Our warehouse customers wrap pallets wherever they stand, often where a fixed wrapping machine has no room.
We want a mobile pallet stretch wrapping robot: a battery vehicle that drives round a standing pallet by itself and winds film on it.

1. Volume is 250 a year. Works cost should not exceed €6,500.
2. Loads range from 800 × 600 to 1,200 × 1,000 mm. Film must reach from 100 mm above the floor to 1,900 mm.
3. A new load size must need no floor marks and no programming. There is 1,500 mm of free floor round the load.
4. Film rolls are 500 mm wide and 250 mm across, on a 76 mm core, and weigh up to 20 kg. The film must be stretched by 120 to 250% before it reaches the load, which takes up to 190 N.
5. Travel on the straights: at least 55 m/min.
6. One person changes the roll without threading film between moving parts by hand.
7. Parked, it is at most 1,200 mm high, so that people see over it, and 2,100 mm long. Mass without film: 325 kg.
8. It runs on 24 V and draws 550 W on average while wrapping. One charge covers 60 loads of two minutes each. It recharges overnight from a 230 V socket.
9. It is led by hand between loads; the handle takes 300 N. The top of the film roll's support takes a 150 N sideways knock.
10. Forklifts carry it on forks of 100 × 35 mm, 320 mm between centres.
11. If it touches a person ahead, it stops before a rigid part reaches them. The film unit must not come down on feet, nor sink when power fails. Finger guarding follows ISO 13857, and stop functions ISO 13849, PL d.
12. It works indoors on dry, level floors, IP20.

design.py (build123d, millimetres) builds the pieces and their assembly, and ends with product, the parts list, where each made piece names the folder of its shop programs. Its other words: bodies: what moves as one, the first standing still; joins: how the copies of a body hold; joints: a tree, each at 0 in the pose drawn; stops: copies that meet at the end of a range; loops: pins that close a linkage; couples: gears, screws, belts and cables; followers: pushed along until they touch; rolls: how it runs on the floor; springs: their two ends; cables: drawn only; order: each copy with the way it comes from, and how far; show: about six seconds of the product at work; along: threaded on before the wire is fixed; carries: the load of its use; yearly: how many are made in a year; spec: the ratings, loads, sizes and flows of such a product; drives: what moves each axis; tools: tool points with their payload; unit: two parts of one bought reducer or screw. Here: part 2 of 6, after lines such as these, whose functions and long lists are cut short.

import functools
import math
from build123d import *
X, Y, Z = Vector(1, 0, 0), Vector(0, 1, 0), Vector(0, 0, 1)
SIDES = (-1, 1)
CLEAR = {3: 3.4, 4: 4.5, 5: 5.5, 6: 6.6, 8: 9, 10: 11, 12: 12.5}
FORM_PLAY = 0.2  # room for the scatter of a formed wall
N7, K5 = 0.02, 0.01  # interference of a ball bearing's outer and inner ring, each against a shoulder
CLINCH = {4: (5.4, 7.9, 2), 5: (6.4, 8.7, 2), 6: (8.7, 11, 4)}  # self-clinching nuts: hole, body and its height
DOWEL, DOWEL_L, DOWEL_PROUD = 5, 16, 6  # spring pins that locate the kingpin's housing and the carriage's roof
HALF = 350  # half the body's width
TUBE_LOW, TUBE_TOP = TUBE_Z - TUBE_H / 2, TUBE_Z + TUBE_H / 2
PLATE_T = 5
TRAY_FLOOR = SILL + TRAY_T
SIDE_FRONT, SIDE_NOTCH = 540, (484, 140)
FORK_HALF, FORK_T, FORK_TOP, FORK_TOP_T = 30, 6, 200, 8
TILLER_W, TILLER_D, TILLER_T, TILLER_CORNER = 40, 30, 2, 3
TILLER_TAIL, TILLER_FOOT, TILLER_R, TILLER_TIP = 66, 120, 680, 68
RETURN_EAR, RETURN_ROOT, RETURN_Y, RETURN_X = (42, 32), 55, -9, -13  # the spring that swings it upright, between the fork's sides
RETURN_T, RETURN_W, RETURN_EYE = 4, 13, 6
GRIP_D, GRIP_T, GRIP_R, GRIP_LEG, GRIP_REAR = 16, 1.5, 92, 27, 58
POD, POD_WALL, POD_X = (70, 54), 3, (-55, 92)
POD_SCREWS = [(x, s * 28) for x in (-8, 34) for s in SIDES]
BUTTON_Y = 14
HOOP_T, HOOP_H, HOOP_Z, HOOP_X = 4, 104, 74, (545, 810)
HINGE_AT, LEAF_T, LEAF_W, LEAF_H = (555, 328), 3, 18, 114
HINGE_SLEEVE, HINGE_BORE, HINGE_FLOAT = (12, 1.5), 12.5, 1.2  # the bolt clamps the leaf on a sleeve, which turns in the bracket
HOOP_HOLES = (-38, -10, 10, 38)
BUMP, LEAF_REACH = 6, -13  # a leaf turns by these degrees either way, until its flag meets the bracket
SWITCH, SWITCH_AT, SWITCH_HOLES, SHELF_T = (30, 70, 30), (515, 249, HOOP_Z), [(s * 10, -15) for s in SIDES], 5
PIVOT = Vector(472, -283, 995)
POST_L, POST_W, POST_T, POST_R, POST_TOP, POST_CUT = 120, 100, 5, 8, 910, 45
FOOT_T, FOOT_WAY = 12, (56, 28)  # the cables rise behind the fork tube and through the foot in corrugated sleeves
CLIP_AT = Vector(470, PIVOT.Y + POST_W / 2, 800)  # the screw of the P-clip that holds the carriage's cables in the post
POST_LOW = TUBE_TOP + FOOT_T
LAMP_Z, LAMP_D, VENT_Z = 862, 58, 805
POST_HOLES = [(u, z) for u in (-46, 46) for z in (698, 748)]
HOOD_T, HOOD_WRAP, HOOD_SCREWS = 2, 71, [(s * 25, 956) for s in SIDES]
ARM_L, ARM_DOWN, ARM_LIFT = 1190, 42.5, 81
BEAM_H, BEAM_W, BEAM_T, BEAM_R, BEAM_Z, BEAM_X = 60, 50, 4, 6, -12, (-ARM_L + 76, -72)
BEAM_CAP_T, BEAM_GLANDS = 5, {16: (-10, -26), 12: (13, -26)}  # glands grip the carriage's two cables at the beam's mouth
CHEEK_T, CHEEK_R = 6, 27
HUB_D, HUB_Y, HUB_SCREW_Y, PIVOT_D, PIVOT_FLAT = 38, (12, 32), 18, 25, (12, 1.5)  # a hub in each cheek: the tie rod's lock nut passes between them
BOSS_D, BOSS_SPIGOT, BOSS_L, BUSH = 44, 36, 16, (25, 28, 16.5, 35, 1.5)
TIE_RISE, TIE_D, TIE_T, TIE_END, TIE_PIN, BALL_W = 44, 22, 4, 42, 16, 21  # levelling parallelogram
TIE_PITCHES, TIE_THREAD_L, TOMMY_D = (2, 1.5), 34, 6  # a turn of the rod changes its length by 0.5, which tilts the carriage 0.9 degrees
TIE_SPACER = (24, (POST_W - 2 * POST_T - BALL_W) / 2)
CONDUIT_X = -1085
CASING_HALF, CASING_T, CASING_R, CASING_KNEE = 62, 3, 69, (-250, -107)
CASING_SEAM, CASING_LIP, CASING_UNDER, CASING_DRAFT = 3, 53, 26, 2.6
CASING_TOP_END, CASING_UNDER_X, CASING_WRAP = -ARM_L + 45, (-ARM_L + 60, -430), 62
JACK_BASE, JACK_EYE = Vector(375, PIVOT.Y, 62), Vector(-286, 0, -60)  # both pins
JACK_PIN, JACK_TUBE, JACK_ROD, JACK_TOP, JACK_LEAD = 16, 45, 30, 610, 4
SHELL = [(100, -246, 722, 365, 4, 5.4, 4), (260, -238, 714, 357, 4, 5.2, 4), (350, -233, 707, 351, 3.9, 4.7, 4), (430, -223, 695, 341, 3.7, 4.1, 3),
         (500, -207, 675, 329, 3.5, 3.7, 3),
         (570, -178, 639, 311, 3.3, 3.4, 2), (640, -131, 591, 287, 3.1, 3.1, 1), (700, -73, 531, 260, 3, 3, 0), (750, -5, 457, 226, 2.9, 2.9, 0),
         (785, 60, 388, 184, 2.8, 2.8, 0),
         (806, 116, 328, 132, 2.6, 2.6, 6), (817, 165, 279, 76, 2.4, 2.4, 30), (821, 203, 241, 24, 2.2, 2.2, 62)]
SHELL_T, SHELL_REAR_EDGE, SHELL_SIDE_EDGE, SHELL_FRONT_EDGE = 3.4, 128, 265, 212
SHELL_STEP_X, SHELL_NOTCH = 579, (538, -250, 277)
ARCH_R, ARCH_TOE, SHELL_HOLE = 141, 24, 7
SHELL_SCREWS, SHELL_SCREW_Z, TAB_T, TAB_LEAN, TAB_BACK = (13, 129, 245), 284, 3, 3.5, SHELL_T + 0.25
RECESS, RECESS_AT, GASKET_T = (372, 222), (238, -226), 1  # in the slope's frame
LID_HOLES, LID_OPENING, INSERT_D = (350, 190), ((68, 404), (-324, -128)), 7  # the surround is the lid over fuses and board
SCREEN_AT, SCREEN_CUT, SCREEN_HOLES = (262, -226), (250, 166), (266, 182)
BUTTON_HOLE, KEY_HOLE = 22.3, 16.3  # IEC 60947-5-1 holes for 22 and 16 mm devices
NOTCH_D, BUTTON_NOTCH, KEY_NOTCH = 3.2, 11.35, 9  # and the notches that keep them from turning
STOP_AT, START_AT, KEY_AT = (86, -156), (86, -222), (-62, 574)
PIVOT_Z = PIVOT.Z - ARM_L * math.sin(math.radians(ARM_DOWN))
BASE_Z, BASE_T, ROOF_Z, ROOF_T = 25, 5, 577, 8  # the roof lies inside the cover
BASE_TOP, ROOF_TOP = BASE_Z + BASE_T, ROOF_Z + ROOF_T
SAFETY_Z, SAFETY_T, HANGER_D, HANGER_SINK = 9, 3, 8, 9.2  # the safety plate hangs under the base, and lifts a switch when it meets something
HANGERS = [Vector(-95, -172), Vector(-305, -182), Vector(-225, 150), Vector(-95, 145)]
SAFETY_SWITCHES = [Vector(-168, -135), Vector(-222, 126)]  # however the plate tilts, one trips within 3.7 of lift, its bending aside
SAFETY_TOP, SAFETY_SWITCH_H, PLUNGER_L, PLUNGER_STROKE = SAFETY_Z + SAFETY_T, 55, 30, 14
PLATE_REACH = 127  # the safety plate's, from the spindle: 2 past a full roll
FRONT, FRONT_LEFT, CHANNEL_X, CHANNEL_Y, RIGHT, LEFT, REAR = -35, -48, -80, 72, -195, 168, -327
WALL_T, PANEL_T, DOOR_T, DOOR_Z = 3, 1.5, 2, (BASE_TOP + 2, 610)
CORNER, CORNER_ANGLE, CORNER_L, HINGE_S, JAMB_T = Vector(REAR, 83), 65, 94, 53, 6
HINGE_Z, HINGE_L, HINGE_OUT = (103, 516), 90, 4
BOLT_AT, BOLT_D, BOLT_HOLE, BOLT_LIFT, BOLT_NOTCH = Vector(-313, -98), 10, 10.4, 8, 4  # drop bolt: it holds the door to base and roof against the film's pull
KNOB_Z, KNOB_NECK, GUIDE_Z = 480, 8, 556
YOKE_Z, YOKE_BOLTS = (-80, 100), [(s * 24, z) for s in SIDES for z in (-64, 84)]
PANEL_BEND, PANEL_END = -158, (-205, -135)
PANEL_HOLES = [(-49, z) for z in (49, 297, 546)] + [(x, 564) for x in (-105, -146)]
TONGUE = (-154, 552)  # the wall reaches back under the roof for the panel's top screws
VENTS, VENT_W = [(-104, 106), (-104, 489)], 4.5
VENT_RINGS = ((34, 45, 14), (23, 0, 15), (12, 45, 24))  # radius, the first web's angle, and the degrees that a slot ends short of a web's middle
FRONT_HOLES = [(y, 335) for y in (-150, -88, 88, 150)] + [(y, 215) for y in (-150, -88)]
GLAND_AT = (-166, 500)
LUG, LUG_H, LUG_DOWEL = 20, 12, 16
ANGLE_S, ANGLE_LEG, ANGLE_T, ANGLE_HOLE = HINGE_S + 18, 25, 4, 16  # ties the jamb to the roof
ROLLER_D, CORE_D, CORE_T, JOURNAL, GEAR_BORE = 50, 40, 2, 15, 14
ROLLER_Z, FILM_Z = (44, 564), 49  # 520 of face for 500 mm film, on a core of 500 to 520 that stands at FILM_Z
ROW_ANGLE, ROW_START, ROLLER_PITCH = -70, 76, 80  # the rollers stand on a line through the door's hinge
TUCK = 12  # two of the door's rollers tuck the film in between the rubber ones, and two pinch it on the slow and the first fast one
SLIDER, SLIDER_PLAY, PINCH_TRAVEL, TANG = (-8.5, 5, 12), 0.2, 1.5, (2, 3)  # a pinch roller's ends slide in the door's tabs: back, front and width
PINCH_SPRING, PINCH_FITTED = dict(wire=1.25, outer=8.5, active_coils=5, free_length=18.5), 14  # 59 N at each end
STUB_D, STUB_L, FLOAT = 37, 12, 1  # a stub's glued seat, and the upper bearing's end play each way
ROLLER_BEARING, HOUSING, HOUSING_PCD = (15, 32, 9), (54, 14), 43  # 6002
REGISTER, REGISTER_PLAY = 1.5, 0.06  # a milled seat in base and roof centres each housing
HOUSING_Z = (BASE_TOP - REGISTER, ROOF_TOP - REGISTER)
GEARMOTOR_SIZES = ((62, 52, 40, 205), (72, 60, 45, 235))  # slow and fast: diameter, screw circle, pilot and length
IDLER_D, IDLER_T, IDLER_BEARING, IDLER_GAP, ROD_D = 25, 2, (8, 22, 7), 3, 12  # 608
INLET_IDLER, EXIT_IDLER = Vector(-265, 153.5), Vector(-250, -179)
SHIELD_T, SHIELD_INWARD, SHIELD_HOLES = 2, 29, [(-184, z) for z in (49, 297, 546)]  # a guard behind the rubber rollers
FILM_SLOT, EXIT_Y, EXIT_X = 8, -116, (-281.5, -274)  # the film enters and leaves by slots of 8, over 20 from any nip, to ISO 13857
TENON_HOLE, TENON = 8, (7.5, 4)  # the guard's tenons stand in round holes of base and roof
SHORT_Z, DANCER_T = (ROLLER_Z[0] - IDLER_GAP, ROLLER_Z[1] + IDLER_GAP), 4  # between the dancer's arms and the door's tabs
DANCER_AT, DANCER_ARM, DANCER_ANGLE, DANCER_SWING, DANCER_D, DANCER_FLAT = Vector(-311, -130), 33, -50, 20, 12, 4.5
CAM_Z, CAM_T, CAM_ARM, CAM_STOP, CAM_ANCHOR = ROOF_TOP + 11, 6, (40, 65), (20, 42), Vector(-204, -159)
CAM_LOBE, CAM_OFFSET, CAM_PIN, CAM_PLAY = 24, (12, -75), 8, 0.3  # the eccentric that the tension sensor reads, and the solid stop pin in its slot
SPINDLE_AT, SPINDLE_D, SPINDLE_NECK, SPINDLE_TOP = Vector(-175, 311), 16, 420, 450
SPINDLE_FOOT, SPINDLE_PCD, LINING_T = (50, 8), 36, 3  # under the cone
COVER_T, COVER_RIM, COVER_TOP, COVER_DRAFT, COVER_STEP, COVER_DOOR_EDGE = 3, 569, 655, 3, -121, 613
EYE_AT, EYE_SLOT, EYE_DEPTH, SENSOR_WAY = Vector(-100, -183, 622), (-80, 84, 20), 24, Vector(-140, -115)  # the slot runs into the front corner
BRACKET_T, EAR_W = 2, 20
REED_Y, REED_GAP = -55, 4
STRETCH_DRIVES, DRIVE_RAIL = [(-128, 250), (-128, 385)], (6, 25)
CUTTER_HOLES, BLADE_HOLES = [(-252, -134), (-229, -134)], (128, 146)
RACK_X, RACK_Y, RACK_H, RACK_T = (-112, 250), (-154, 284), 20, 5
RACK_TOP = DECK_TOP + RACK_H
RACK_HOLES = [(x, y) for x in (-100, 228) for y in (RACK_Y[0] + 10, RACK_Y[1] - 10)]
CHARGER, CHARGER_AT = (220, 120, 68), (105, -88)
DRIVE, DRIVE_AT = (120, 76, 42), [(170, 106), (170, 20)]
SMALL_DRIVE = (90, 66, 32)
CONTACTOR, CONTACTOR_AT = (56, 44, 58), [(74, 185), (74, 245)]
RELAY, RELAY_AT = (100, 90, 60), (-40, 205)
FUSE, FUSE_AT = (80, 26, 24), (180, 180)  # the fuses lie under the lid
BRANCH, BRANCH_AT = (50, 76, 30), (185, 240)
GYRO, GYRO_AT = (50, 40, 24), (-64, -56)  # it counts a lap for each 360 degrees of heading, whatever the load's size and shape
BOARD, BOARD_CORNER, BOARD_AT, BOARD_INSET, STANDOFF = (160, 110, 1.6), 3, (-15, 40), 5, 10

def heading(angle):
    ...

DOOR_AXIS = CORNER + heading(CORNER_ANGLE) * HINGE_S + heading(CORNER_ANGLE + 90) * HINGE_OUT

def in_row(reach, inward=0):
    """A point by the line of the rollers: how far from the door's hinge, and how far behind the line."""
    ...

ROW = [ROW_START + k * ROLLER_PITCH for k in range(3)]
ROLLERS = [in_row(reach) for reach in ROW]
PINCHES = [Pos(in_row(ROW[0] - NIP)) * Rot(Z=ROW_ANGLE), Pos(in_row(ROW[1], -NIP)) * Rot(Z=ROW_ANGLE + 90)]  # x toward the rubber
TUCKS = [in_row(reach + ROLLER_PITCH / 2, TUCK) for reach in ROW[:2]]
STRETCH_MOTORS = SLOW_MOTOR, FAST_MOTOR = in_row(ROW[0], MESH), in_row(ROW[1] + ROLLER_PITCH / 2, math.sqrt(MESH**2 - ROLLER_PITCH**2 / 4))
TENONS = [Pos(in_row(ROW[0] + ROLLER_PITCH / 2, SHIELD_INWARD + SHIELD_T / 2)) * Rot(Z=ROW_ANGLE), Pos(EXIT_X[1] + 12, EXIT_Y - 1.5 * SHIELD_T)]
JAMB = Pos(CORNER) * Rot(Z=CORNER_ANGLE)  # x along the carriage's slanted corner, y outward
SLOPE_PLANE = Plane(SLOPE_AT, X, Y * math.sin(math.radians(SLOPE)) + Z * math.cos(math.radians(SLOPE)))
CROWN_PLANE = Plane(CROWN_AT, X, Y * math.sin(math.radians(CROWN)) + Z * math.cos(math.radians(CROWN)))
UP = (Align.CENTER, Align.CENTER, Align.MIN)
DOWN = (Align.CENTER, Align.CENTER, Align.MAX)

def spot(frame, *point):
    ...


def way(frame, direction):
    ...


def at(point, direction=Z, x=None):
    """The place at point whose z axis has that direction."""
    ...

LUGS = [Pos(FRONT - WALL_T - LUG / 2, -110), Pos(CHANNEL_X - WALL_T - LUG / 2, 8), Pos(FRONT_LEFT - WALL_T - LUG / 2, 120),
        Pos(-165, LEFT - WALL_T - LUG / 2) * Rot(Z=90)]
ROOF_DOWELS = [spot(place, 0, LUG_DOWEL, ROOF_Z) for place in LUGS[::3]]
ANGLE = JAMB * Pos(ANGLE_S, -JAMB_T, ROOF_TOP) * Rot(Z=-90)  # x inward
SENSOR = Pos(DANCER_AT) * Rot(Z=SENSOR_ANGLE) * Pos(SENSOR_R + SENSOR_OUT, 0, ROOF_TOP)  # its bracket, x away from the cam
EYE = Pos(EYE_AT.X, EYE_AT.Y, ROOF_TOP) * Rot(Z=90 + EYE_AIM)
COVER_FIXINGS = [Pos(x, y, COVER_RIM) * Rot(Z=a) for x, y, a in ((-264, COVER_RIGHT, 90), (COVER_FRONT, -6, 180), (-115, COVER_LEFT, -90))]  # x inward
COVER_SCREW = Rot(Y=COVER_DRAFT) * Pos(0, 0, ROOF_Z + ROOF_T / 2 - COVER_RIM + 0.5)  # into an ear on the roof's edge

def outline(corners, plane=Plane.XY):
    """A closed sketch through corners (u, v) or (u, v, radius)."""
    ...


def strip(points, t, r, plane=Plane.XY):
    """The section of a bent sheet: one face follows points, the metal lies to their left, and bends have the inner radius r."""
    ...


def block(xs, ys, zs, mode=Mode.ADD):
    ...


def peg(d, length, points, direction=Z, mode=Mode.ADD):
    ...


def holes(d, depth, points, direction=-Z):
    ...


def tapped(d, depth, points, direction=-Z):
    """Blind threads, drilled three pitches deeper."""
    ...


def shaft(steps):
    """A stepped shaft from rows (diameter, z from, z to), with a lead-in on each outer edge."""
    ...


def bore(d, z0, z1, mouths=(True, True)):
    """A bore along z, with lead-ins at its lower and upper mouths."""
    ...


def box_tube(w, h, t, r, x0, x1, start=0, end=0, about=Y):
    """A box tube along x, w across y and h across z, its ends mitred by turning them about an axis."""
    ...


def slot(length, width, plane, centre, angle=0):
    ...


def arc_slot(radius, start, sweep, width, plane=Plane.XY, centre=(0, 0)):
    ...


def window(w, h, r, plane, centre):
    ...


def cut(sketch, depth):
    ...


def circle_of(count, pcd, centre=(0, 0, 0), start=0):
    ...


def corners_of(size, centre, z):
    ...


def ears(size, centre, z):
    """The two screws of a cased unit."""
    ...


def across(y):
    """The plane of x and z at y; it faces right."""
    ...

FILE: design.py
def make_spring_ear():
    """One for each hook of the tiller's spring. In the tiller's frame; it leans so that the hook clears it over the whole swing."""
    eye, root = Vector(*RETURN_EAR), Vector(RETURN_ROOT, TILLER_D / 2)
    lean = math.degrees(math.atan2((eye - root).Y, (eye - root).X))
    with BuildPart() as ear:
        extrude(slot(2 * (eye - root).length + RETURN_W, RETURN_W, Plane.XZ, root, lean), RETURN_T / 2, both=True)
        split(bisect_by=Plane.XY.offset(root.Y))
        holes(RETURN_EYE, RETURN_T, [(eye.X, -RETURN_T / 2, eye.Y)], Y)
    return ear.part


def make_fork_bridge():
    """Across the fork's tail, in the frame of the ear that it carries."""
    with BuildPart() as bridge:
        with Locations((RETURN_ROOT, RETURN_Y, TILLER_D / 2)):
            Box(2 * RETURN_W, 2 * (FORK_HALF - FORK_T), RETURN_T, align=DOWN)
    return bridge.part


def make_grip():
    with BuildPart() as grip:
        with BuildLine() as path:
            first = Line((0, 0), (0, GRIP_LEG))
            bow = JernArc(first @ 1, (0, 1), GRIP_R, 180)
            Line(bow @ 1, (-2 * GRIP_R, 0))
        with BuildSketch(Plane.XZ):
            Circle(GRIP_D / 2)
            Circle(GRIP_D / 2 - GRIP_T, mode=Mode.SUBTRACT)
        sweep(path=path.wire())
    return grip.part


def pod_body():
    """The whole button pod round the tiller's tip, along x."""
    with BuildPart() as pod:
        extrude(window(*POD, 18, Plane.YZ.offset(POD_X[0]), (0, -4)), POD_X[1] - POD_X[0])
        fillet(pod.edges().group_by(Axis.X)[-1], 5)
        extrude(window(POD[0] - 2 * POD_WALL, POD[1] - 2 * POD_WALL, 15, Plane.YZ.offset(POD_X[0]), (0, -4)), POD_X[1] - POD_X[0] - POD_WALL,
                mode=Mode.SUBTRACT)
        for x in (2, 42):  # ribs that seat on the tube
            extrude(window(POD[0] - 2, POD[1] - 2, 17, Plane.YZ.offset(x), (0, -4)), POD_WALL)
        peg(11, 22, [(x, y, -10) for x, y in POD_SCREWS])
        extrude(window(TILLER_W + 0.4, TILLER_D, TILLER_CORNER - 1, Plane.YZ, (0, 0)), TILLER_TIP + 1, mode=Mode.SUBTRACT)
        holes(GRIP_D + 1.5, POD[0], [(GRIP_REAR, POD[0] / 2, 0)], -Y)
        holes(KEY_HOLE, POD_WALL, [(POD_X[1], s * BUTTON_Y, -2) for s in SIDES], -X)
    return pod.part


def make_pod_top():
    with BuildPart() as top:
        add(pod_body())
        block((POD_X[0], POD_X[1] - 10), (-POD[0], POD[0]), (-POD[1], 0), Mode.SUBTRACT)
        holes(2.7, 11, [(x, y, 0) for x, y in POD_SCREWS], Z)
    return top.part


def make_pod_bottom():
    with BuildPart() as bottom:
        add(pod_body())
        block((POD_X[0], POD_X[1] - 10.3), (-POD[0], POD[0]), (-POD[1], 0), Mode.INTERSECT)
        holes(3.9, 4, [(x, y, 0) for x, y in POD_SCREWS])
        holes(7.6, POD[1], [(x, y, -4) for x, y in POD_SCREWS])
    return bottom.part


# Bumper


def make_bumper_hoop():
    with BuildPart() as hoop:
        with BuildSketch():
            with Locations((HOOP_X[1], 0)):
                Circle(HALF)
                Circle(HALF - HOOP_T, mode=Mode.SUBTRACT)
                Rectangle(HALF, 2 * HALF, align=(Align.MAX, Align.CENTER), mode=Mode.SUBTRACT)
            with Locations(*[(HOOP_X[1], s * (HALF - HOOP_T / 2)) for s in SIDES]):
                Rectangle(HOOP_X[1] - HOOP_X[0], HOOP_T, align=(Align.MAX, Align.CENTER))
        extrude(amount=HOOP_H / 2, both=True)
        holes(CLEAR[5], 2 * HALF, [(HINGE_AT[0], HALF, z) for z in HOOP_HOLES], -Y)
    return hoop.part


def channel(y, reach, high):
    return strip([(reach, -high / 2), (y, -high / 2), (y, high / 2), (reach, high / 2)], LEAF_T, LEAF_T, Plane.YZ)


def make_bumper_bracket():
    """Origin on the hinge pin, y outward."""
    wall, end = HALF - PLATE_T - HINGE_AT[1], SIDE_FRONT - HINGE_AT[0] - 2
    with BuildPart() as bracket:
        extrude(channel(wall, LEAF_REACH + 1, LEAF_H - 2 * LEAF_T - HINGE_FLOAT), 60, both=True)
        cut(outline([(end, 30), (end, 9.5, 1), (10, 9.5, 6), (10, -20), (70, -20), (70, 30)]), LEAF_H)
        holes(HINGE_BORE, LEAF_H, [(0, 0, LEAF_H / 2)])
    return bracket.part


def make_bumper_leaf():
    wall = HALF - HOOP_T - HINGE_AT[1]
    with BuildPart() as leaf:
        extrude(channel(wall, LEAF_REACH, LEAF_H), LEAF_W / 2, both=True)
        holes(8.3, LEAF_H, [(0, 0, LEAF_H / 2)])
        holes(CLINCH[5][0], LEAF_T, [(0, wall, z) for z in HOOP_HOLES], -Y)
    return leaf.part


def make_hinge_sleeve():
    d, wall = HINGE_SLEEVE
    with BuildPart() as sleeve:
        Cylinder(d / 2, LEAF_H - 2 * LEAF_T)
        Cylinder(d / 2 - wall, LEAF_H, mode=Mode.SUBTRACT)
    return sleeve.part


def make_bumper_strip():
    with BuildPart() as clamp:
        extrude(window(LEAF_W - 2, HOOP_H, 2, Plane.XZ, (0, 0)), -LEAF_T)
        holes(CLEAR[5], LEAF_T, [(0, 0, z) for z in HOOP_HOLES], Y)
    return clamp.part


def make_bumper_flag():
    """Its tail presses the switch when the hoop is pushed in from the front or from the other side."""
    tail, w, h = SWITCH_AT[0] - HINGE_AT[0] - 10, LEAF_W / 2, LEAF_H / 2
    with BuildPart() as flag:
        extrude(outline([(-w, -h), (w, -h), (w, h), (-w, h), (-w, 10, 4), (tail, 10, 4), (tail, -10, 4), (-w, -10, 4)], across(LEAF_REACH)), LEAF_T)
    return flag.part


def make_switch_shelf():
    """Origin in the switch's middle, y outward; the slots set its trip point."""
    top, wall = -SWITCH[2] / 2, HALF - PLATE_T - LEAF_T - SWITCH_AT[1]
    with BuildPart() as shelf:
        extrude(outline([(-18, wall), (-18, -28, 4), (18, -28, 4), (18, wall)], Plane.XY.offset(top)), -SHELF_T)
        for centre in SWITCH_HOLES:
            cut(slot(10.5, CLEAR[4], Plane.XY.offset(top), centre, 90), SHELF_T)
    return shelf.part


# Post and arm


def make_post_foot():
    x, y = PIVOT.X - POST_L / 2, PIVOT.Y
    with BuildPart() as foot:
        extrude(outline([(x - 9, y - 60, 4), (x + 139, y - 60, 4), (x + 139, y + POST_W / 2), (x - 9, y + POST_W / 2)], Plane.XY.offset(TUBE_TOP)), FOOT_T)
        cut(window(*FOOT_WAY[::-1], 8, Plane.XY.offset(POST_LOW), (x + FOOT_WAY[1] / 2, y)), FOOT_T)
    return foot.part


def pivot_holes():
    holes(BOSS_SPIGOT + 0.2, POST_T, [(0, POST_T / 2, 0)], -Y)
    holes(TIE_PIN, POST_T, [(0, POST_T / 2, TIE_RISE)], -Y)


def post_vent(side):
    return slot(22, 7, Plane.XY.offset(POST_L / 2), (VENT_Z, side * 20))


def make_post():
    """Lies along x, which is the height over the floor, with its front face up."""
    front = POST_L / 2
    with BuildPart() as post:
        box_tube(POST_W, POST_L, POST_T, POST_R, POST_LOW, POST_TOP, end=POST_CUT)
        holes(20, POST_T, [(LAMP_Z, 0, front)])
        holes(4, POST_T, [(z, y, front) for y, z in HOOD_SCREWS])
        for s in SIDES:
            cut(post_vent(s), POST_T)
        holes(CLEAR[5], POST_T, [(z, POST_W / 2, u) for u, z in POST_HOLES], -Y)
        holes(CLEAR[5], POST_T, [(CLIP_AT.Z, -POST_W / 2, CLIP_AT.X - PIVOT.X)], Y)
    return post.part


def make_post_cheek():
    """Origin in the pivot."""
    r, seat = POST_L / 2, POST_TOP - PIVOT.Z
    rise = r * math.tan(math.radians(POST_CUT))
    with BuildPart() as cheek:
        with BuildSketch(Plane.XZ):
            with BuildLine():
                Polyline((-r, 0), (-r, seat - rise), (r, seat + rise), (r, 0))
                ThreePointArc((r, 0), (0, r), (-r, 0))
            make_face()
        extrude(amount=POST_T / 2, both=True)
        pivot_holes()
    return cheek.part


def make_post_hood():
    r, low = POST_L / 2, HOOD_SCREWS[0][1] - 9 - PIVOT.Z
    with BuildPart() as hood:
        with BuildSketch(Plane.XZ):
            Circle(r + HOOD_T)
            Circle(r, mode=Mode.SUBTRACT)
            Polygon((0, 0), (2 * r, 0), (2 * r, 2 * r), heading(HOOD_WRAP) * 2 * r, align=None, mode=Mode.INTERSECT)
            with Locations((r, low)):
                Rectangle(HOOD_T, -low, align=(Align.MIN, Align.MIN))
        extrude(amount=POST_W / 2, both=True)
        holes(CLEAR[4], HOOD_T, [(r, y, z - PIVOT.Z) for y, z in HOOD_SCREWS], X)
    return hood.part


def make_pivot_boss():
    with BuildPart() as boss:
        shaft([(BOSS_SPIGOT, 0, POST_T), (BOSS_D, POST_T, BOSS_L)])
        bore(BUSH[1], 0, BOSS_L)
    return boss.part


def make_pivot_pin():
    end = CASING_HALF - CASING_T
    with BuildPart() as pin:
        shaft([(PIVOT_D - 0.04, -end, end)])
        for s in SIDES:
            flat = [s * HUB_SCREW_Y + side * PIVOT_FLAT[0] / 2 for side in SIDES]  # for a hub's set screw
            block((PIVOT_D / 2 - PIVOT_FLAT[1], PIVOT_D), (-PIVOT_D, PIVOT_D), flat, Mode.SUBTRACT)
            tapped(8, 16, [(0, 0, s * end)], Z * -s)
    return pin.part


def make_arm_beam():
    with BuildPart() as beam:
        box_tube(BEAM_W, BEAM_H, BEAM_T, BEAM_R, *BEAM_X)
        holes(20, BEAM_T, [(CONDUIT_X, 0, -BEAM_H / 2)], Z)
    return beam.part


def make_beam_cap():
    """In the arm's frame."""
    with BuildPart() as cap:
        extrude(window(BEAM_W - BEAM_T, BEAM_H - BEAM_T, BEAM_R - BEAM_T / 2, Plane.YZ.offset(BEAM_X[1]), (0, BEAM_Z)), BEAM_CAP_T)
        for d, centre in BEAM_GLANDS.items():
            holes(d, BEAM_CAP_T, [(BEAM_X[1], *centre)], X)
    return cap.part


def cheek(corners, jack=False):
    with BuildPart() as plate:
        with BuildSketch(Plane.XZ):
            add(outline(corners))
            Circle(CHEEK_R)
            Circle(HUB_D / 2 + 0.1, mode=Mode.SUBTRACT)
        extrude(amount=CHEEK_T / 2, both=True)
        if jack:
            holes(JACK_PIN + 0.2, CHEEK_T, [JACK_EYE - Y * CHEEK_T / 2], Y)
    return plate.part


def make_head_cheek():
    top, low = BEAM_Z + BEAM_H / 2 - 10, BEAM_Z - BEAM_H / 2 + 10
    return cheek([(0, top), (-400, top, 6), (-400, low, 6), (JACK_EYE.X - 6, JACK_EYE.Z - 25, 30), (0, -CHEEK_R + 2)], jack=True)


def make_tail_cheek():
    top, low = BEAM_Z + BEAM_H / 2 - 10, BEAM_Z - BEAM_H / 2 + 10
    return cheek([(0, top), (0, -CHEEK_R + 2), (50, low), (190, low, 6), (190, top, 6)])


def make_arm_hub():
    with BuildPart() as hub:
        shaft([(HUB_D, *HUB_Y)])
        bore(PIVOT_D, *HUB_Y)
        holes(6, HUB_D / 2, [(HUB_D / 2, 0, HUB_SCREW_Y)], -X)
    return hub.part


def make_tie_rod():
    """A tube with M16 at its head and M16 x 1.5 at its tail, both right-hand, and a tommy hole to turn it by."""
    half = ARM_L / 2 - TIE_END
    with BuildPart() as rod:
        Cylinder(TIE_D / 2, 2 * half)
        Cylinder(TIE_D / 2 - TIE_T, 2 * half, mode=Mode.SUBTRACT)
        for s, pitch in zip((1, -1), TIE_PITCHES):
            holes(TIE_PIN, TIE_THREAD_L, [(0, 0, s * half)], Z * -s)
            holes(TIE_PIN - pitch, TIE_THREAD_L + 3 * pitch, [(0, 0, s * half)], Z * -s)
        holes(TOMMY_D, TIE_D, [(0, -TIE_D / 2, 2 * TIE_THREAD_L - half)], Y)
    return rod.part


def make_tie_pin():
    end = POST_W / 2 - 0.3
    with BuildPart() as pin:
        shaft([(TIE_PIN - 0.04, -end, end)])
        for s in SIDES:
            tapped(8, 16, [(0, 0, s * end)], Z * -s)
    return pin.part


def make_tie_spacer():
    with BuildPart() as spacer:
        shaft([(20, 0, 3), (TIE_SPACER[0], 3, TIE_SPACER[1])])
        holes(TIE_PIN + 0.2, TIE_SPACER[1], [(0, 0, 0)], Z)
    return spacer.part


def make_jack_lug():
    with BuildPart() as lug:
        extrude(outline([(-32, TRAY_FLOOR - JACK_BASE.Z), (32, TRAY_FLOOR - JACK_BASE.Z), (19, 19, 18), (-19, 19, 18)], Plane.XZ), CHEEK_T / 2, both=True)
        holes(JACK_PIN + 0.2, CHEEK_T, [(0, -CHEEK_T / 2, 0)], Y)
    return lug.part


def casing_outline(r, plane):
    """Two round ends, a straight back and a knee at the jack; r is the radius of the ends."""
    knee, tail = Vector(*CASING_KNEE) + Vector(0, CASING_R - r), Vector(-ARM_L, 0)
    touch = [c + (knee - c).rotate(Axis.Z, s * math.degrees(math.acos(r / (knee - c).length))).normalized() * r for c, s in ((Vector(), 1), (tail, -1))]
    with BuildSketch(plane) as sketch:
        with BuildLine():
            Line((-ARM_L, r), (0, r))
            ThreePointArc((0, r), (r, 0), touch[0])
            FilletPolyline(touch[0], knee, touch[1], radius=r)
            ThreePointArc(touch[1], (-ARM_L - r, 0), (-ARM_L, r))
        make_face()
    return sketch.sketch


@functools.cache
def casing_body(wall, past=0):
    """The right half as a solid, less wall, and open toward +y."""
    depth, lean = CASING_HALF - CASING_SEAM - wall + past, math.tan(math.radians(CASING_DRAFT))
    r = CASING_R - wall + wall * lean
    with BuildPart() as body:
        extrude(casing_outline(r, across(wall - CASING_HALF)), -depth)
        draft(body.faces().filter_by(lambda f: abs(f.normal_at().Y) < 0.5), Plane(across(wall - CASING_HALF).origin, z_dir=-Y), CASING_DRAFT)
        fillet(body.edges().group_by(Axis.Y)[0], 7 - wall)
    return body.part


def casing_trims():
    """Regions in x and z where the flange is cut down, each with the distance from the arm's middle at which it then ends."""
    wrap = heading(90 - CASING_WRAP) * 120
    head = [(0, 0), (wrap.X, wrap.Y), (120, -140), (CASING_UNDER_X[1], -140), (CASING_UNDER_X[1], 0)]
    tail = [(CASING_TOP_END, 0), (CASING_TOP_END, 100), (-ARM_L - 100, 100), (-ARM_L - 100, -140), (CASING_UNDER_X[0], -140), (CASING_UNDER_X[0], 0)]
    under = [(-ARM_L, -140), (-300, -140), (-300, -20), (-ARM_L, -20)]
    return [(under, CASING_UNDER), (head, CASING_LIP), (tail, CASING_LIP)]


@functools.cache
def make_right_casing():
    outer, inner = casing_body(0), casing_body(CASING_T, 1)
    with BuildPart() as casing:
        add(outer)
        add(inner, mode=Mode.SUBTRACT)
        for corners, end in casing_trims():
            extrude(outline(corners, Plane.XZ), end, mode=Mode.SUBTRACT)  # open for the post, the jack and the yoke
        holes(CLEAR[8], CASING_T, [(x, -CASING_HALF, 0) for x in (0, -ARM_L)], Y)
    return casing.part


def make_left_casing():
    right = make_right_casing()
    with BuildPart() as casing:
        add(right)
        mirror(about=Plane.XZ, mode=Mode.REPLACE)
    return casing.part


def make_yoke_cheek():
    """Origin in the carriage's pivot."""
    back = CHANNEL_X + POST_T
    with BuildPart() as cheek:
        extrude(outline([(back, YOKE_Z[0]), (-56, YOKE_Z[0]), (32, -26, 28), (32, 54, 20), (-30, 72, 20), (-56, YOKE_Z[1]), (back, YOKE_Z[1])], Plane.XZ),
                POST_T / 2, both=True)
        pivot_holes()
    return cheek.part


def make_yoke_back():
    with BuildPart() as back:
        block((CHANNEL_X, CHANNEL_X + POST_T), (-POST_W / 2, POST_W / 2), YOKE_Z)
        holes(CLEAR[8], POST_T, [(CHANNEL_X, *p) for p in YOKE_BOLTS], X)
    return back.part


# Shell and panel


def evenly(rows, count):
    """Rows at even steps, on curves through the given ones that never overshoot."""
    steps = [math.hypot(b[0] - a[0], max(abs(v - u) for u, v in zip(a[1:4], b[1:4]))) for a, b in zip(rows, rows[1:])]
    rates = [[(v - u) / h for u, v in zip(a, b)] for a, b, h in zip(rows, rows[1:], steps)]
    slopes = [rates[0], *([2 * p * q / (p + q) if p * q > 0 else 0 for p, q in zip(a, b)] for a, b in zip(rates, rates[1:])), rates[-1]]
    out = []
    for i in range(count):
        s, k = i * sum(steps) / (count - 1), 0
        while k < len(steps) - 1 and s > steps[k]:
            s, k = s - steps[k], k + 1
        t, h = s / steps[k], steps[k]
        out.append([(1 + 2 * t) * (1 - t) ** 2 * a + t * (1 - t) ** 2 * h * p + t * t * (3 - 2 * t) * b + t * t * (t - 1) * h * q
                    for a, b, p, q in zip(rows[k], rows[k + 1], slopes[k], slopes[k + 1])])
    return out


def level_section(z, rear, front, half, right, left, shift, count=32):
    ways = [heading(90 + k * 360 / count) for k in range(count)]
    ways = [w / (abs(w.X) ** n + abs(w.Y) ** n) ** (1 / n) for w in ways for n in [left if w.Y > 0 else right]]
    return [Vector((rear + front + (front - rear) * w.X) / 2, shift + half * w.Y, z) for w in ways]


@functools.cache
def dome(wall):
    """The body that shell and surround are cut from, less wall."""
    rows = [level_section(*row) for row in evenly(SHELL, 15)]
    if wall:
        skin = dome(0).faces().sort_by(SortBy.AREA)[-1]
        for k, row in enumerate(rows):
            normals = [skin.normal_at(p) for p in row]
            drop = wall * sum(n.Z for n in normals) / len(normals)
            rows[k] = [p - Z * drop - Vector(n.X, n.Y) * ((wall - drop * n.Z) / max(1 - n.Z**2, 0.05)) for p, n in zip(row, normals)]
    return Solid.make_loft([Wire([Edge.make_spline(row, periodic=True, parameters=list(range(len(row) + 1)))]) for row in rows])


def on_dome(x, z, side):
    """The point of the shell's flank, and its outward normal."""
    hits = dome(0).faces().sort_by(SortBy.AREA)[-1].find_intersection_points(Axis((x, 0, z), Y))
    point, normal = max(hits, key=lambda hit: side * hit[0].Y)
    return point, normal * math.copysign(1, normal.Y * side)


@functools.cache
def recesses(wall):
    """The ramp that the arm lies in and the bay for post and jack, grown by wall."""
    ramp, bay = (Plane((0, y + wall, 200), X, (0, -1, 0.045)) for y in (-208, -233))
    with BuildPart() as arm_room:
        extrude(outline([(-400, -136 - wall * 1.27), (700, 700 - wall * 1.27), (700, 900), (-400, 900)], ramp), 300)
        fillet(arm_room.edges().sort_by_distance(ramp.from_local_coords((150, 275)))[0], 9 + wall)
    with BuildPart() as post_room:
        extrude(outline([(345 - wall, -160), (544 + wall, -160), (583 + wall, 700), (168 - wall, 700)], bay), 300)
        fillet(post_room.faces().sort_by(Axis.Y)[-1].edges().sort_by(SortBy.LENGTH)[-2:], 9 + wall)
    with BuildPart() as rooms:
        add(arm_room.part)
        add(post_room.part)
        fillet([e for e in new_edges(arm_room.part, post_room.part, combined=rooms.part) if e.center().Y > -400 and e.center().Z < 850], 14 - wall)
    return rooms.part


@functools.cache
def shell_body(wall):
    whole, rooms = dome(wall), recesses(wall)
    with BuildPart() as body:
        add(whole)
        add(rooms, mode=Mode.SUBTRACT)
        fillet([e for e in new_edges(whole, rooms, combined=body.part) if e.bounding_box().max.Z > SHELL[0][0] + 10], 14 - wall)
        split(bisect_by=SLOPE_PLANE.offset(-wall), keep=Keep.BOTTOM)
        fillet(body.faces().filter_by(SLOPE_PLANE).sort_by(SortBy.AREA)[-1].edges(), 8 - wall)
    return body.part


def shell_trim():
    """What is cut off below, in x and z: the wheel arch, the sides and the front."""
    with BuildSketch(Plane.XZ) as trim:
        with BuildLine():
            axle = Vector(0, SHELL_SIDE_EDGE - ARCH_R)
            toe = Vector(-math.sqrt((ARCH_R + ARCH_TOE) ** 2 - (SHELL_REAR_EDGE + ARCH_TOE - axle.Y) ** 2), SHELL_REAR_EDGE + ARCH_TOE)
            meet = axle + (toe - axle).normalized() * ARCH_R
            RadiusArc((toe.X, SHELL_REAR_EDGE), meet, -ARCH_TOE)
            RadiusArc(meet, (0, SHELL_SIDE_EDGE), ARCH_R)
            Polyline((0, SHELL_SIDE_EDGE), (SHELL_STEP_X, SHELL_SIDE_EDGE), (SHELL_STEP_X, SHELL_FRONT_EDGE), (800, SHELL_FRONT_EDGE), (800, 0), (-300, 0),
                     (-300, SHELL_REAR_EDGE), (toe.X, SHELL_REAR_EDGE))
        make_face()
    return trim.sketch


def lid_screws(z):
    return corners_of(LID_HOLES, RECESS_AT, z)


def lid_opening(plane):
    (rear, front), (top, low) = LID_OPENING
    return outline([(rear, top, 28), (front, top, 7), (front, low, 7), (rear, low, 28)], plane)


def button_notches(z):
    return [Vector(x, y - BUTTON_NOTCH, z) for x, y in (STOP_AT, START_AT)]


def shell_fixings():
    return [on_dome(x, SHELL_SCREW_Z, s) for s in SIDES for x in SHELL_SCREWS]


def key_window():
    """Where the key switch's cable passes the slope."""
    point, normal = on_dome(*KEY_AT, 1)
    below = SLOPE_PLANE.to_local_coords(point - normal * 42)
    return window(44, 44, 12, SLOPE_PLANE, (below.X, below.Y))


def make_shell():
    outer, inner, opening = shell_body(0), shell_body(SHELL_T), key_window()
    with BuildPart() as shell:
        add(outer)
        add(inner, mode=Mode.SUBTRACT)
        cut(shell_trim(), 400)
        block((SHELL_NOTCH[0], SHELL_STEP_X), (-400, SHELL_NOTCH[1]), (SHELL_FRONT_EDGE, SHELL_NOTCH[2]), Mode.SUBTRACT)
        cut(lid_opening(SLOPE_PLANE), 2 * SHELL_T)
        holes(INSERT_D, 3 * SHELL_T, [SLOPE_PLANE.from_local_coords(p) for p in lid_screws(SHELL_T)], -SLOPE_PLANE.z_dir)
        cut(opening, 2 * SHELL_T)
        with Locations(*[at(p + n, -n) for p, n in shell_fixings()]):
            Cylinder(SHELL_HOLE / 2, 2 * SHELL_T, align=UP, mode=Mode.SUBTRACT)
    return shell.part


@functools.cache
def surround_body(wall):
    """In the slope's frame, down to 12 below it."""
    whole, crown = SLOPE_PLANE.to_local_coords(dome(wall)), Plane(SLOPE_PLANE.location.inverse() * CROWN_PLANE.offset(-wall).location)
    with BuildPart() as recess:
        extrude(window(RECESS[0] + 1.8 * wall, RECESS[1] + 1.8 * wall, 18 + wall, Plane.XY.offset(SHELL_T - wall), RECESS_AT), 70, taper=-8)
        fillet(recess.edges().group_by(Axis.Z)[0], 2 + wall)
    with BuildPart() as body:
        add(whole)
        split(bisect_by=crown, keep=Keep.BOTTOM)
        fillet(body.faces().filter_by(crown).sort_by(SortBy.AREA)[-1].edges(), 14 - wall)
        split(bisect_by=Plane.XY.offset(-12))
        add(recess.part, mode=Mode.SUBTRACT)
        fillet(body.faces().filter_by(crown).sort_by(SortBy.AREA)[-1].inner_wires()[0].edges(), 6 - wall)
    return body.part


def key_place():
    """The key switch's seat on the surround's rim."""
    point, normal = on_dome(*KEY_AT, 1)
    return at(point, normal, Z.cross(normal))


def make_surround():
    outer, inner = surround_body(0), surround_body(SHELL_T)
    with BuildPart() as surround:
        add(outer)
        add(inner, mode=Mode.SUBTRACT)
        block((-200, 700), (-600, 100), (-20, 0), Mode.SUBTRACT)
        cut(window(*SCREEN_CUT, 6, Plane.XY, SCREEN_AT), SHELL_T)
        holes(CLEAR[4], SHELL_T, corners_of(SCREEN_HOLES, SCREEN_AT, 0), Z)
        holes(CLEAR[5], SHELL_T, lid_screws(0), Z)
        holes(BUTTON_HOLE, SHELL_T, [STOP_AT, START_AT], Z)
        holes(NOTCH_D, SHELL_T, button_notches(0), Z)
        with Locations(SLOPE_PLANE.location.inverse() * key_place()):
            Cylinder(KEY_HOLE / 2, 4 * SHELL_T, mode=Mode.SUBTRACT)
            with Locations((KEY_NOTCH, 0)):
                Cylinder(NOTCH_D / 2, 4 * SHELL_T, mode=Mode.SUBTRACT)
    return surround.part


def make_panel_gasket():
    with BuildPart() as gasket:
        extrude(window(*RECESS, 18, Plane.XY, RECESS_AT), GASKET_T)  # a frame between shell and lid
        cut(lid_opening(Plane.XY), GASKET_T)
        holes(CLEAR[5], GASKET_T, lid_screws(0), Z)
    return gasket.part


def make_electrics_plate():
    """Spreads the heat of drives and charger."""
    with BuildPart() as plate:
        extrude(window(RACK_X[1] - RACK_X[0], RACK_Y[1] - RACK_Y[0], 6, Plane.XY.offset(RACK_TOP), (sum(RACK_X) / 2, sum(RACK_Y) / 2)), -RACK_T)
        holes(CLEAR[5], RACK_T, [(x, y, RACK_TOP) for x, y in RACK_HOLES])
        holes(4, RACK_T, unit_screws(RACK_TOP))
        holes(3, RACK_T, board_screws(BOARD_AT, RACK_TOP))
    return plate.part


def unit_screws(z):
    units = [(CHARGER, CHARGER_AT), *[(DRIVE, p) for p in DRIVE_AT], *[(CONTACTOR, p) for p in CONTACTOR_AT], (RELAY, RELAY_AT), (FUSE, FUSE_AT), (BRANCH, BRANCH_AT),
             (GYRO, GYRO_AT)]
    return [p for size, centre in units for p in ears(size, centre, z)]


def board_screws(centre, z):
    return corners_of((BOARD[0] - 2 * BOARD_INSET, BOARD[1] - 2 * BOARD_INSET), centre, z)


def make_control_board():
    with BuildPart() as board:
        extrude(window(*BOARD[:2], BOARD_CORNER, Plane.XY, (0, 0)), BOARD[2])
        holes(3.2, BOARD[2], board_screws((0, 0), 0), Z)
    return board.part


# Film carriage


def on_jamb(s, out=0):
    point = spot(JAMB, s, out)
    return point.X, point.Y


def housing_screws(z, start=0):
    return [p for roller in ROLLERS for p in circle_of(3, HOUSING_PCD, roller + Z * z, start)]


def gearmotor_screws(z):
    return [p for motor, size in zip(STRETCH_MOTORS, GEARMOTOR_SIZES) for p in circle_of(4, size[1], motor + Z * z, 45)]


def stretch_drive_screws(x):
    return [Vector(x, y, z + s * (SMALL_DRIVE[0] / 2 + 7)) for y, z in STRETCH_DRIVES for s in SIDES]

def bearing_holes(z, t):
    holes(28, t, [roller + Z * z for roller in ROLLERS])
    holes(CLEAR[5], t, [INLET_IDLER + Z * z, EXIT_IDLER + Z * z])
    holes(14, t, [DANCER_AT + Z * z])
    holes(BOLT_HOLE, t, [BOLT_AT + Z * z])
    holes(TENON_HOLE, t, [place.position + Z * z for place in TENONS])


def with_registers(blank, z):
    with BuildPart() as plate:
        add(blank)
        holes(HOUSING[0] + REGISTER_PLAY, REGISTER, [roller + Z * z for roller in ROLLERS])
    return plate.part


def carriage_plan(z, reach=0):
    """With a reach, its lobe at the spindle covers the whole film roll."""
    x, y = SPINDLE_AT.X, SPINDLE_AT.Y
    if reach:
        lobe = [(x + reach, y + reach, reach - 2), (x - reach, y + reach, reach - 2), (x - reach, LEFT + 50)]
    else:
        lobe = [(FRONT_LEFT, LEFT, 4), (x + 75, LEFT, 20), (x + 58, y + 62, 55), (x - 58, y + 62, 55), (x - 75, LEFT, 20)]
    return outline([(FRONT, RIGHT, 4), (FRONT, -CHANNEL_Y), (CHANNEL_X, -CHANNEL_Y, 3), (CHANNEL_X, CHANNEL_Y, 3), (FRONT_LEFT, CHANNEL_Y), *lobe,
                    on_jamb(CORNER_L), on_jamb(0), (REAR, RIGHT, 8)], Plane.XY.offset(z))


def base_blank():
    with BuildPart() as base:
        extrude(carriage_plan(BASE_Z), BASE_T)
        bearing_holes(BASE_TOP, BASE_T)
        holes(CLEAR[5], BASE_T, housing_screws(BASE_TOP))
        holes(CLEAR[6], BASE_T, circle_of(3, SPINDLE_PCD, SPINDLE_AT + Z * BASE_TOP, 90))
        holes(5, BASE_T, [(*p, BASE_TOP) for p in CUTTER_HOLES])
        holes(HANGER_D + 1, BASE_T, [p + Z * BASE_TOP for p in HANGERS])
        holes(12, BASE_T, [p + Z * BASE_TOP for p in SAFETY_SWITCHES])
    return base.part


def make_carriage_base():
    return with_registers(base_blank(), BASE_TOP)


def safety_blank():
    with BuildPart() as plate:
        extrude(carriage_plan(SAFETY_Z, PLATE_REACH), SAFETY_T)
        heads = circle_of(3, SPINDLE_PCD, SPINDLE_AT, 90) + housing_screws(0) + [INLET_IDLER, EXIT_IDLER, *(Vector(p) for p in CUTTER_HOLES)]
        holes(14, SAFETY_T, [p + Z * SAFETY_TOP for p in heads])  # the screw heads under the base pass through it
        holes(24, SAFETY_T, [DANCER_AT + Z * SAFETY_TOP])
    return plate.part


def make_safety_plate():
    blank = safety_blank()
    with BuildPart() as plate:
        add(blank)
        with Locations(*[at(p + Z * SAFETY_Z, -Z) for p in HANGERS]):
            CounterSinkHole(CLEAR[4] / 2, HANGER_SINK / 2, SAFETY_T, 90)
    return plate.part


def roof_screws():
    """M4 threads for the two sensor brackets and the door's switch."""
    return ([spot(f, 16, s * 7) for f in (SENSOR, EYE) for s in SIDES]
            + [Vector(REAR + DOOR_T + REED_GAP + 18, REED_Y + s * 7, ROOF_TOP) for s in SIDES])


def roof_blank():
    right, inner = RIGHT + PANEL_T, REAR + DOOR_T
    with BuildPart() as roof:
        extrude(outline([(FRONT - 1, right, 6), (FRONT - 1, LEFT - 1, 14), (*on_jamb(CORNER_L + 1, -JAMB_T - 0.3), 3), (inner, 72), (inner, right, 22)],
                        Plane.XY.offset(ROOF_Z)), ROOF_T)
        ear = COVER_T + FORM_PLAY + (ROOF_TOP - COVER_RIM) * math.tan(math.radians(COVER_DRAFT))  # the cover sits on three ears
        for fixing in COVER_FIXINGS:
            extrude(window(EAR_W, EAR_W, 2, Plane(fixing).offset(ROOF_Z - COVER_RIM), (ear + EAR_W / 2, 0)), ROOF_T)
            tapped(4, 12, [spot(fixing * COVER_SCREW, COVER_T, 0)], way(fixing * COVER_SCREW, X))
        bearing_holes(ROOF_TOP, ROOF_T)
        holes(5, ROOF_T, housing_screws(ROOF_TOP, 60))
        cut(slot(30, BOLT_D - BOLT_NOTCH + 2, Plane.XY.offset(ROOF_TOP), BOLT_AT + Vector(-11, BOLT_NOTCH / 2 + 0.3)), ROOF_T)  # the lifted bolt's notch passes here
        for motor, size in zip(STRETCH_MOTORS, GEARMOTOR_SIZES):
            holes(size[2] + 0.2, ROOF_T, [motor + Z * ROOF_TOP])
        holes(DOWEL + 0.1, ROOF_T, ROOF_DOWELS, Z)
        holes(CLEAR[5], ROOF_T, gearmotor_screws(ROOF_TOP))
        holes(CLEAR[8], ROOF_T, [place.position + Z * ROOF_TOP for place in LUGS])
        holes(4, ROOF_T, roof_screws() + [CAM_ANCHOR + Z * ROOF_TOP])
        holes(6, ROOF_T, [spot(ANGLE, ANGLE_HOLE, 0)])
        holes(CAM_PIN - N7, ROOF_T, [DANCER_AT + heading(CAM_STOP[1]) * CAM_STOP[0] + Z * ROOF_TOP])
        cut(slot(30, 10, Plane.XY.offset(ROOF_TOP), SENSOR_WAY), ROOF_T)  # sensor cables
    return roof.part


def make_carriage_roof():
    return with_registers(roof_blank(), ROOF_TOP)


def make_carriage_wall():
    right = RIGHT + PANEL_T
    with BuildPart() as wall:
        extrude(strip([(TONGUE[0], right), (FRONT, right), (FRONT, -CHANNEL_Y), (CHANNEL_X, -CHANNEL_Y), (CHANNEL_X, CHANNEL_Y), (FRONT_LEFT, CHANNEL_Y),
                       (FRONT_LEFT, LEFT), (-195, LEFT)], WALL_T, WALL_T, Plane.XY.offset(BASE_TOP)), ROOF_Z - BASE_TOP)
        cut(outline([(TONGUE[0], BASE_TOP), (-62, BASE_TOP), (-62, TONGUE[1], 6), TONGUE], across(right)), WALL_T)
        holes(CLEAR[8], WALL_T, [(CHANNEL_X, y, PIVOT_Z + z) for y, z in YOKE_BOLTS], -X)
        holes(20.5, WALL_T, [(FRONT, *GLAND_AT)], -X)
        holes(CLINCH[4][0], WALL_T, [(x, right, z) for x, z in PANEL_HOLES], Y)
        holes(CLINCH[4][0], WALL_T, [(x, LEFT, z) for x, z in SHIELD_HOLES], -Y)
        holes(CLEAR[5], WALL_T, [(FRONT if y < 0 else FRONT_LEFT, y, z) for y, z in FRONT_HOLES], -X)
        cut(window(50, 150, 5, Plane.YZ.offset(FRONT_LEFT), (120, 240)), WALL_T)
    return wall.part


def make_drive_rail():
    (t, w), x, screws = DRIVE_RAIL, FRONT - WALL_T, stretch_drive_screws(FRONT - WALL_T)
    with BuildPart() as rail:
        block((x - t, x), (screws[0].Y - w / 2, screws[0].Y + w / 2), (screws[0].Z - 10, screws[-1].Z + 10))
        holes(4, t, screws, -X)
    return rail.part


def make_wall_lug():
    with BuildPart() as lug:
        block((-LUG / 2, LUG / 2), (-LUG / 2, LUG_DOWEL + 8), (-LUG_H, 0))
        holes(8, LUG_H, [(0, 0, 0)])
        holes(DOWEL, LUG_H, [(0, LUG_DOWEL, 0)])
    return lug.part


def hinge_screws(side, out):
    """In the corner's frame: side 1 on the jamb, -1 on the door."""
    return [Vector(HINGE_S + side * 10, out, z + s * 30) for z in HINGE_Z for s in SIDES]


def angle_screws(out):
    return [Vector(ANGLE_S, out, z) for z in (593, 604)]


def make_jamb_angle():
    with BuildPart() as angle:
        section = [(0, 0), (ANGLE_LEG, 0), (ANGLE_LEG, ANGLE_T), (ANGLE_T, ANGLE_T), (ANGLE_T, ANGLE_LEG), (0, ANGLE_LEG)]
        extrude(outline(section, Plane.XZ), 10, both=True)
        holes(4, ANGLE_T, [(0, 0, p.Z - ROOF_TOP) for p in angle_screws(0)], X)
        holes(CLEAR[6], ANGLE_T, [(ANGLE_HOLE, 0, 0)], Z)
    return angle.part


def make_door_jamb():
    with BuildPart() as jamb:
        block((HINGE_S + 1, CORNER_L), (-JAMB_T, 0), (BASE_TOP, DOOR_Z[1]))
        holes(4, JAMB_T, hinge_screws(1, 0), -Y)
        holes(CLEAR[4], JAMB_T, angle_screws(0), -Y)
    return jamb.part


def make_side_panel():
    with BuildPart() as panel:
        extrude(strip([PANEL_END, (PANEL_BEND, RIGHT), (FRONT - 6, RIGHT)], PANEL_T, PANEL_T, Plane.XY.offset(BASE_TOP + 0.5)), ROOF_Z - BASE_TOP - 1)
        holes(CLEAR[4], PANEL_T, [(x, RIGHT, z) for x, z in PANEL_HOLES], Y)
        for centre in VENTS:
            for radius, start, gap in VENT_RINGS:
                for k in range(4):
                    cut(arc_slot(radius, start + 90 * k + gap, 90 - 2 * gap, VENT_W, across(RIGHT), centre), PANEL_T)
        holes(6, PANEL_T, [(x, RIGHT, z) for x, z in VENTS], Y)
    return panel.part


def make_roller_guard():
    """It narrows the inlet beside the idler, runs behind the rubber rollers, and closes the exit up to the door's flange."""
    back, along = in_row(0, SHIELD_INWARD), heading(ROW_ANGLE)
    inlet, face, end = INLET_IDLER.X + IDLER_D / 2 + FILM_SLOT, LEFT + SHIELD_T, EXIT_Y - SHIELD_T
    plan = [(SHIELD_HOLES[0][0] + 10, face), (inlet, face), back + along * ((inlet - back.X) / along.X), back + along * ((end - back.Y) / along.Y), (EXIT_X[1], end)]
    with BuildPart() as guard:
        extrude(strip(plan, SHIELD_T, 3, Plane.XY.offset(BASE_TOP)), ROOF_Z - BASE_TOP - 0.5)
        with Locations(*[place * Pos(0, 0, BASE_TOP - TENON[1]) for place in TENONS]):
            Box(TENON[0], SHIELD_T, ROOF_Z - BASE_TOP + 2 * TENON[1], align=UP)
        holes(CLEAR[4], SHIELD_T, [(x, face, z) for x, z in SHIELD_HOLES], -Y)
    return guard.part


def make_door():
    """Under the roof its edge is folded in, as a finger guard at the film's exit."""
    relief = ROOF_Z - 5
    with BuildPart() as door:
        extrude(strip([on_jamb(HINGE_S - 1), on_jamb(0), (REAR, EXIT_Y), (EXIT_X[0], EXIT_Y)], DOOR_T, 4, Plane.XY.offset(DOOR_Z[0])), DOOR_Z[1] - DOOR_Z[0])
        block((REAR, EXIT_X[0]), (EXIT_Y, EXIT_Y + 8), (relief, DOOR_Z[1]), Mode.SUBTRACT)
        block((REAR, REAR + DOOR_T), (COVER_STEP + 3, EXIT_Y + 8), (relief + 3, DOOR_Z[1]))
        holes(CLINCH[4][0], DOOR_T, [spot(JAMB, p) for p in hinge_screws(-1, 0)], way(JAMB, -Y))
        cut(slot(KNOB_NECK + BOLT_LIFT, KNOB_NECK + 0.4, Plane.YZ.offset(REAR), (BOLT_AT.Y, KNOB_Z + BOLT_LIFT / 2), 90), DOOR_T)
    return door.part


def slider_window():
    """A slider's guide, whose ends are its stops, and behind it the room for its spring."""
    back, front, half = SLIDER[0] - PINCH_TRAVEL, SLIDER[1] + PINCH_TRAVEL, SLIDER[2] / 2 + SLIDER_PLAY
    seat, room = SLIDER[0] - PINCH_FITTED, PINCH_SPRING["outer"] / 2 + 0.4
    side = [(front, half), (back, half), (back, room), (seat, room), (seat, TANG[1] / 2), (seat + TANG[0], TANG[1] / 2)]
    return side + [(u, -v) for u, v in side[::-1]]


def make_door_tab():
    """A comb that carries the door's four rollers, two of them in between the rubber ones."""
    wall, end, room = REAR + DOOR_T, BOLT_AT.Y - BOLT_D, HOUSING[0] + 3
    bend = on_jamb(-DOOR_T * math.tan(math.radians(90 - CORNER_ANGLE) / 2), -DOOR_T)
    tip = ROW[2] - room / 2 - 1.5
    edge = [(tip, -8, 6), (tip, TUCK + 11, 6), (ROW[0], TUCK + 11, 0), (ROW[0], 10, 0), (14, 10, 4)]
    with BuildPart() as tab:
        extrude(outline([on_jamb(HINGE_S - 3, -DOOR_T), (wall, bend[1], 6), (wall, end), (BOLT_AT.X + 13, end, 6),
                         *[(*tuple(in_row(reach, inward))[:2], *[r] * (r > 0)) for reach, inward, r in edge]]), DANCER_T)
        for reach in ROW[:2]:
            cut(arc_slot(reach, ROW_ANGLE, 30, room, centre=DOOR_AXIS), DANCER_T)
        for place in PINCHES:
            cut(outline(slider_window(), Plane(place)), DANCER_T)
        holes(CLEAR[5], DANCER_T, TUCKS, Z)
        holes(BOLT_HOLE, DANCER_T, [BOLT_AT], Z)
    return tab.part


def make_pinch_slider():
    back, front, width = SLIDER
    side = [(front, width / 2, 1), (back, width / 2), (back, TANG[1] / 2), (back - TANG[0], TANG[1] / 2)]
    with BuildPart() as slider:
        extrude(outline(side + [(u, -v, *r) for u, v, *r in side[::-1]]), DANCER_T)
        holes(CLEAR[5], DANCER_T, [(0, 0, 0)], Z)
    return slider.part


def make_bolt_guide():
    wall = REAR + DOOR_T - BOLT_AT.X
    with BuildPart() as guide:
        extrude(outline([(wall, -BOLT_D), (BOLT_D, -BOLT_D, 8), (BOLT_D, BOLT_D, 8), (wall, BOLT_D)]), DANCER_T)
        holes(BOLT_HOLE, DANCER_T, [(0, 0)], Z)
    return guide.part


def bolt_notch():
    """Lifted, it stands level with the roof."""
    return ROOF_Z - BOLT_LIFT - 1, ROOF_TOP - BOLT_LIFT + 1


def make_door_bolt():
    with BuildPart() as bolt:
        shaft([(BOLT_D, BASE_Z, ROOF_TOP)])
        block((BOLT_D / 2 - BOLT_NOTCH, BOLT_D), (-BOLT_D, BOLT_D), bolt_notch(), Mode.SUBTRACT)
        holes(5, BOLT_D, [(0, -BOLT_D / 2, KNOB_Z)], Y)
    return bolt.part


def make_roller_core():
    length = ROLLER_Z[1] - ROLLER_Z[0]
    with BuildPart() as core:
        shaft([(CORE_D, 0, length)])
        holes(CORE_D - 2 * CORE_T, length, [(0, 0, 0)], Z)
        bore(STUB_D, 0, STUB_L, (True, False))
        bore(STUB_D, length - STUB_L, length, (False, True))
    return core.part


def make_roller_sleeve():
    """Bonded on oversize, and then skimmed true to the roller's journals."""
    return washer(CORE_D + 0.1, ROLLER_D, ROLLER_Z[1] - ROLLER_Z[0])


def make_lower_stub():
    seat = HOUSING_Z[0] + ROLLER_BEARING[2]
    with BuildPart() as stub:
        shaft([(JOURNAL + K5, HOUSING_Z[0], seat), (20, seat, ROLLER_Z[0]), (STUB_D - 0.1, ROLLER_Z[0], ROLLER_Z[0] + STUB_L)])
    return stub.part


def shaft_keyway(d, z, length, width, depth):
    extrude(slot(length, width, Plane.YZ.offset(d / 2 - depth), (0, z), 90), 2 * depth, mode=Mode.SUBTRACT)
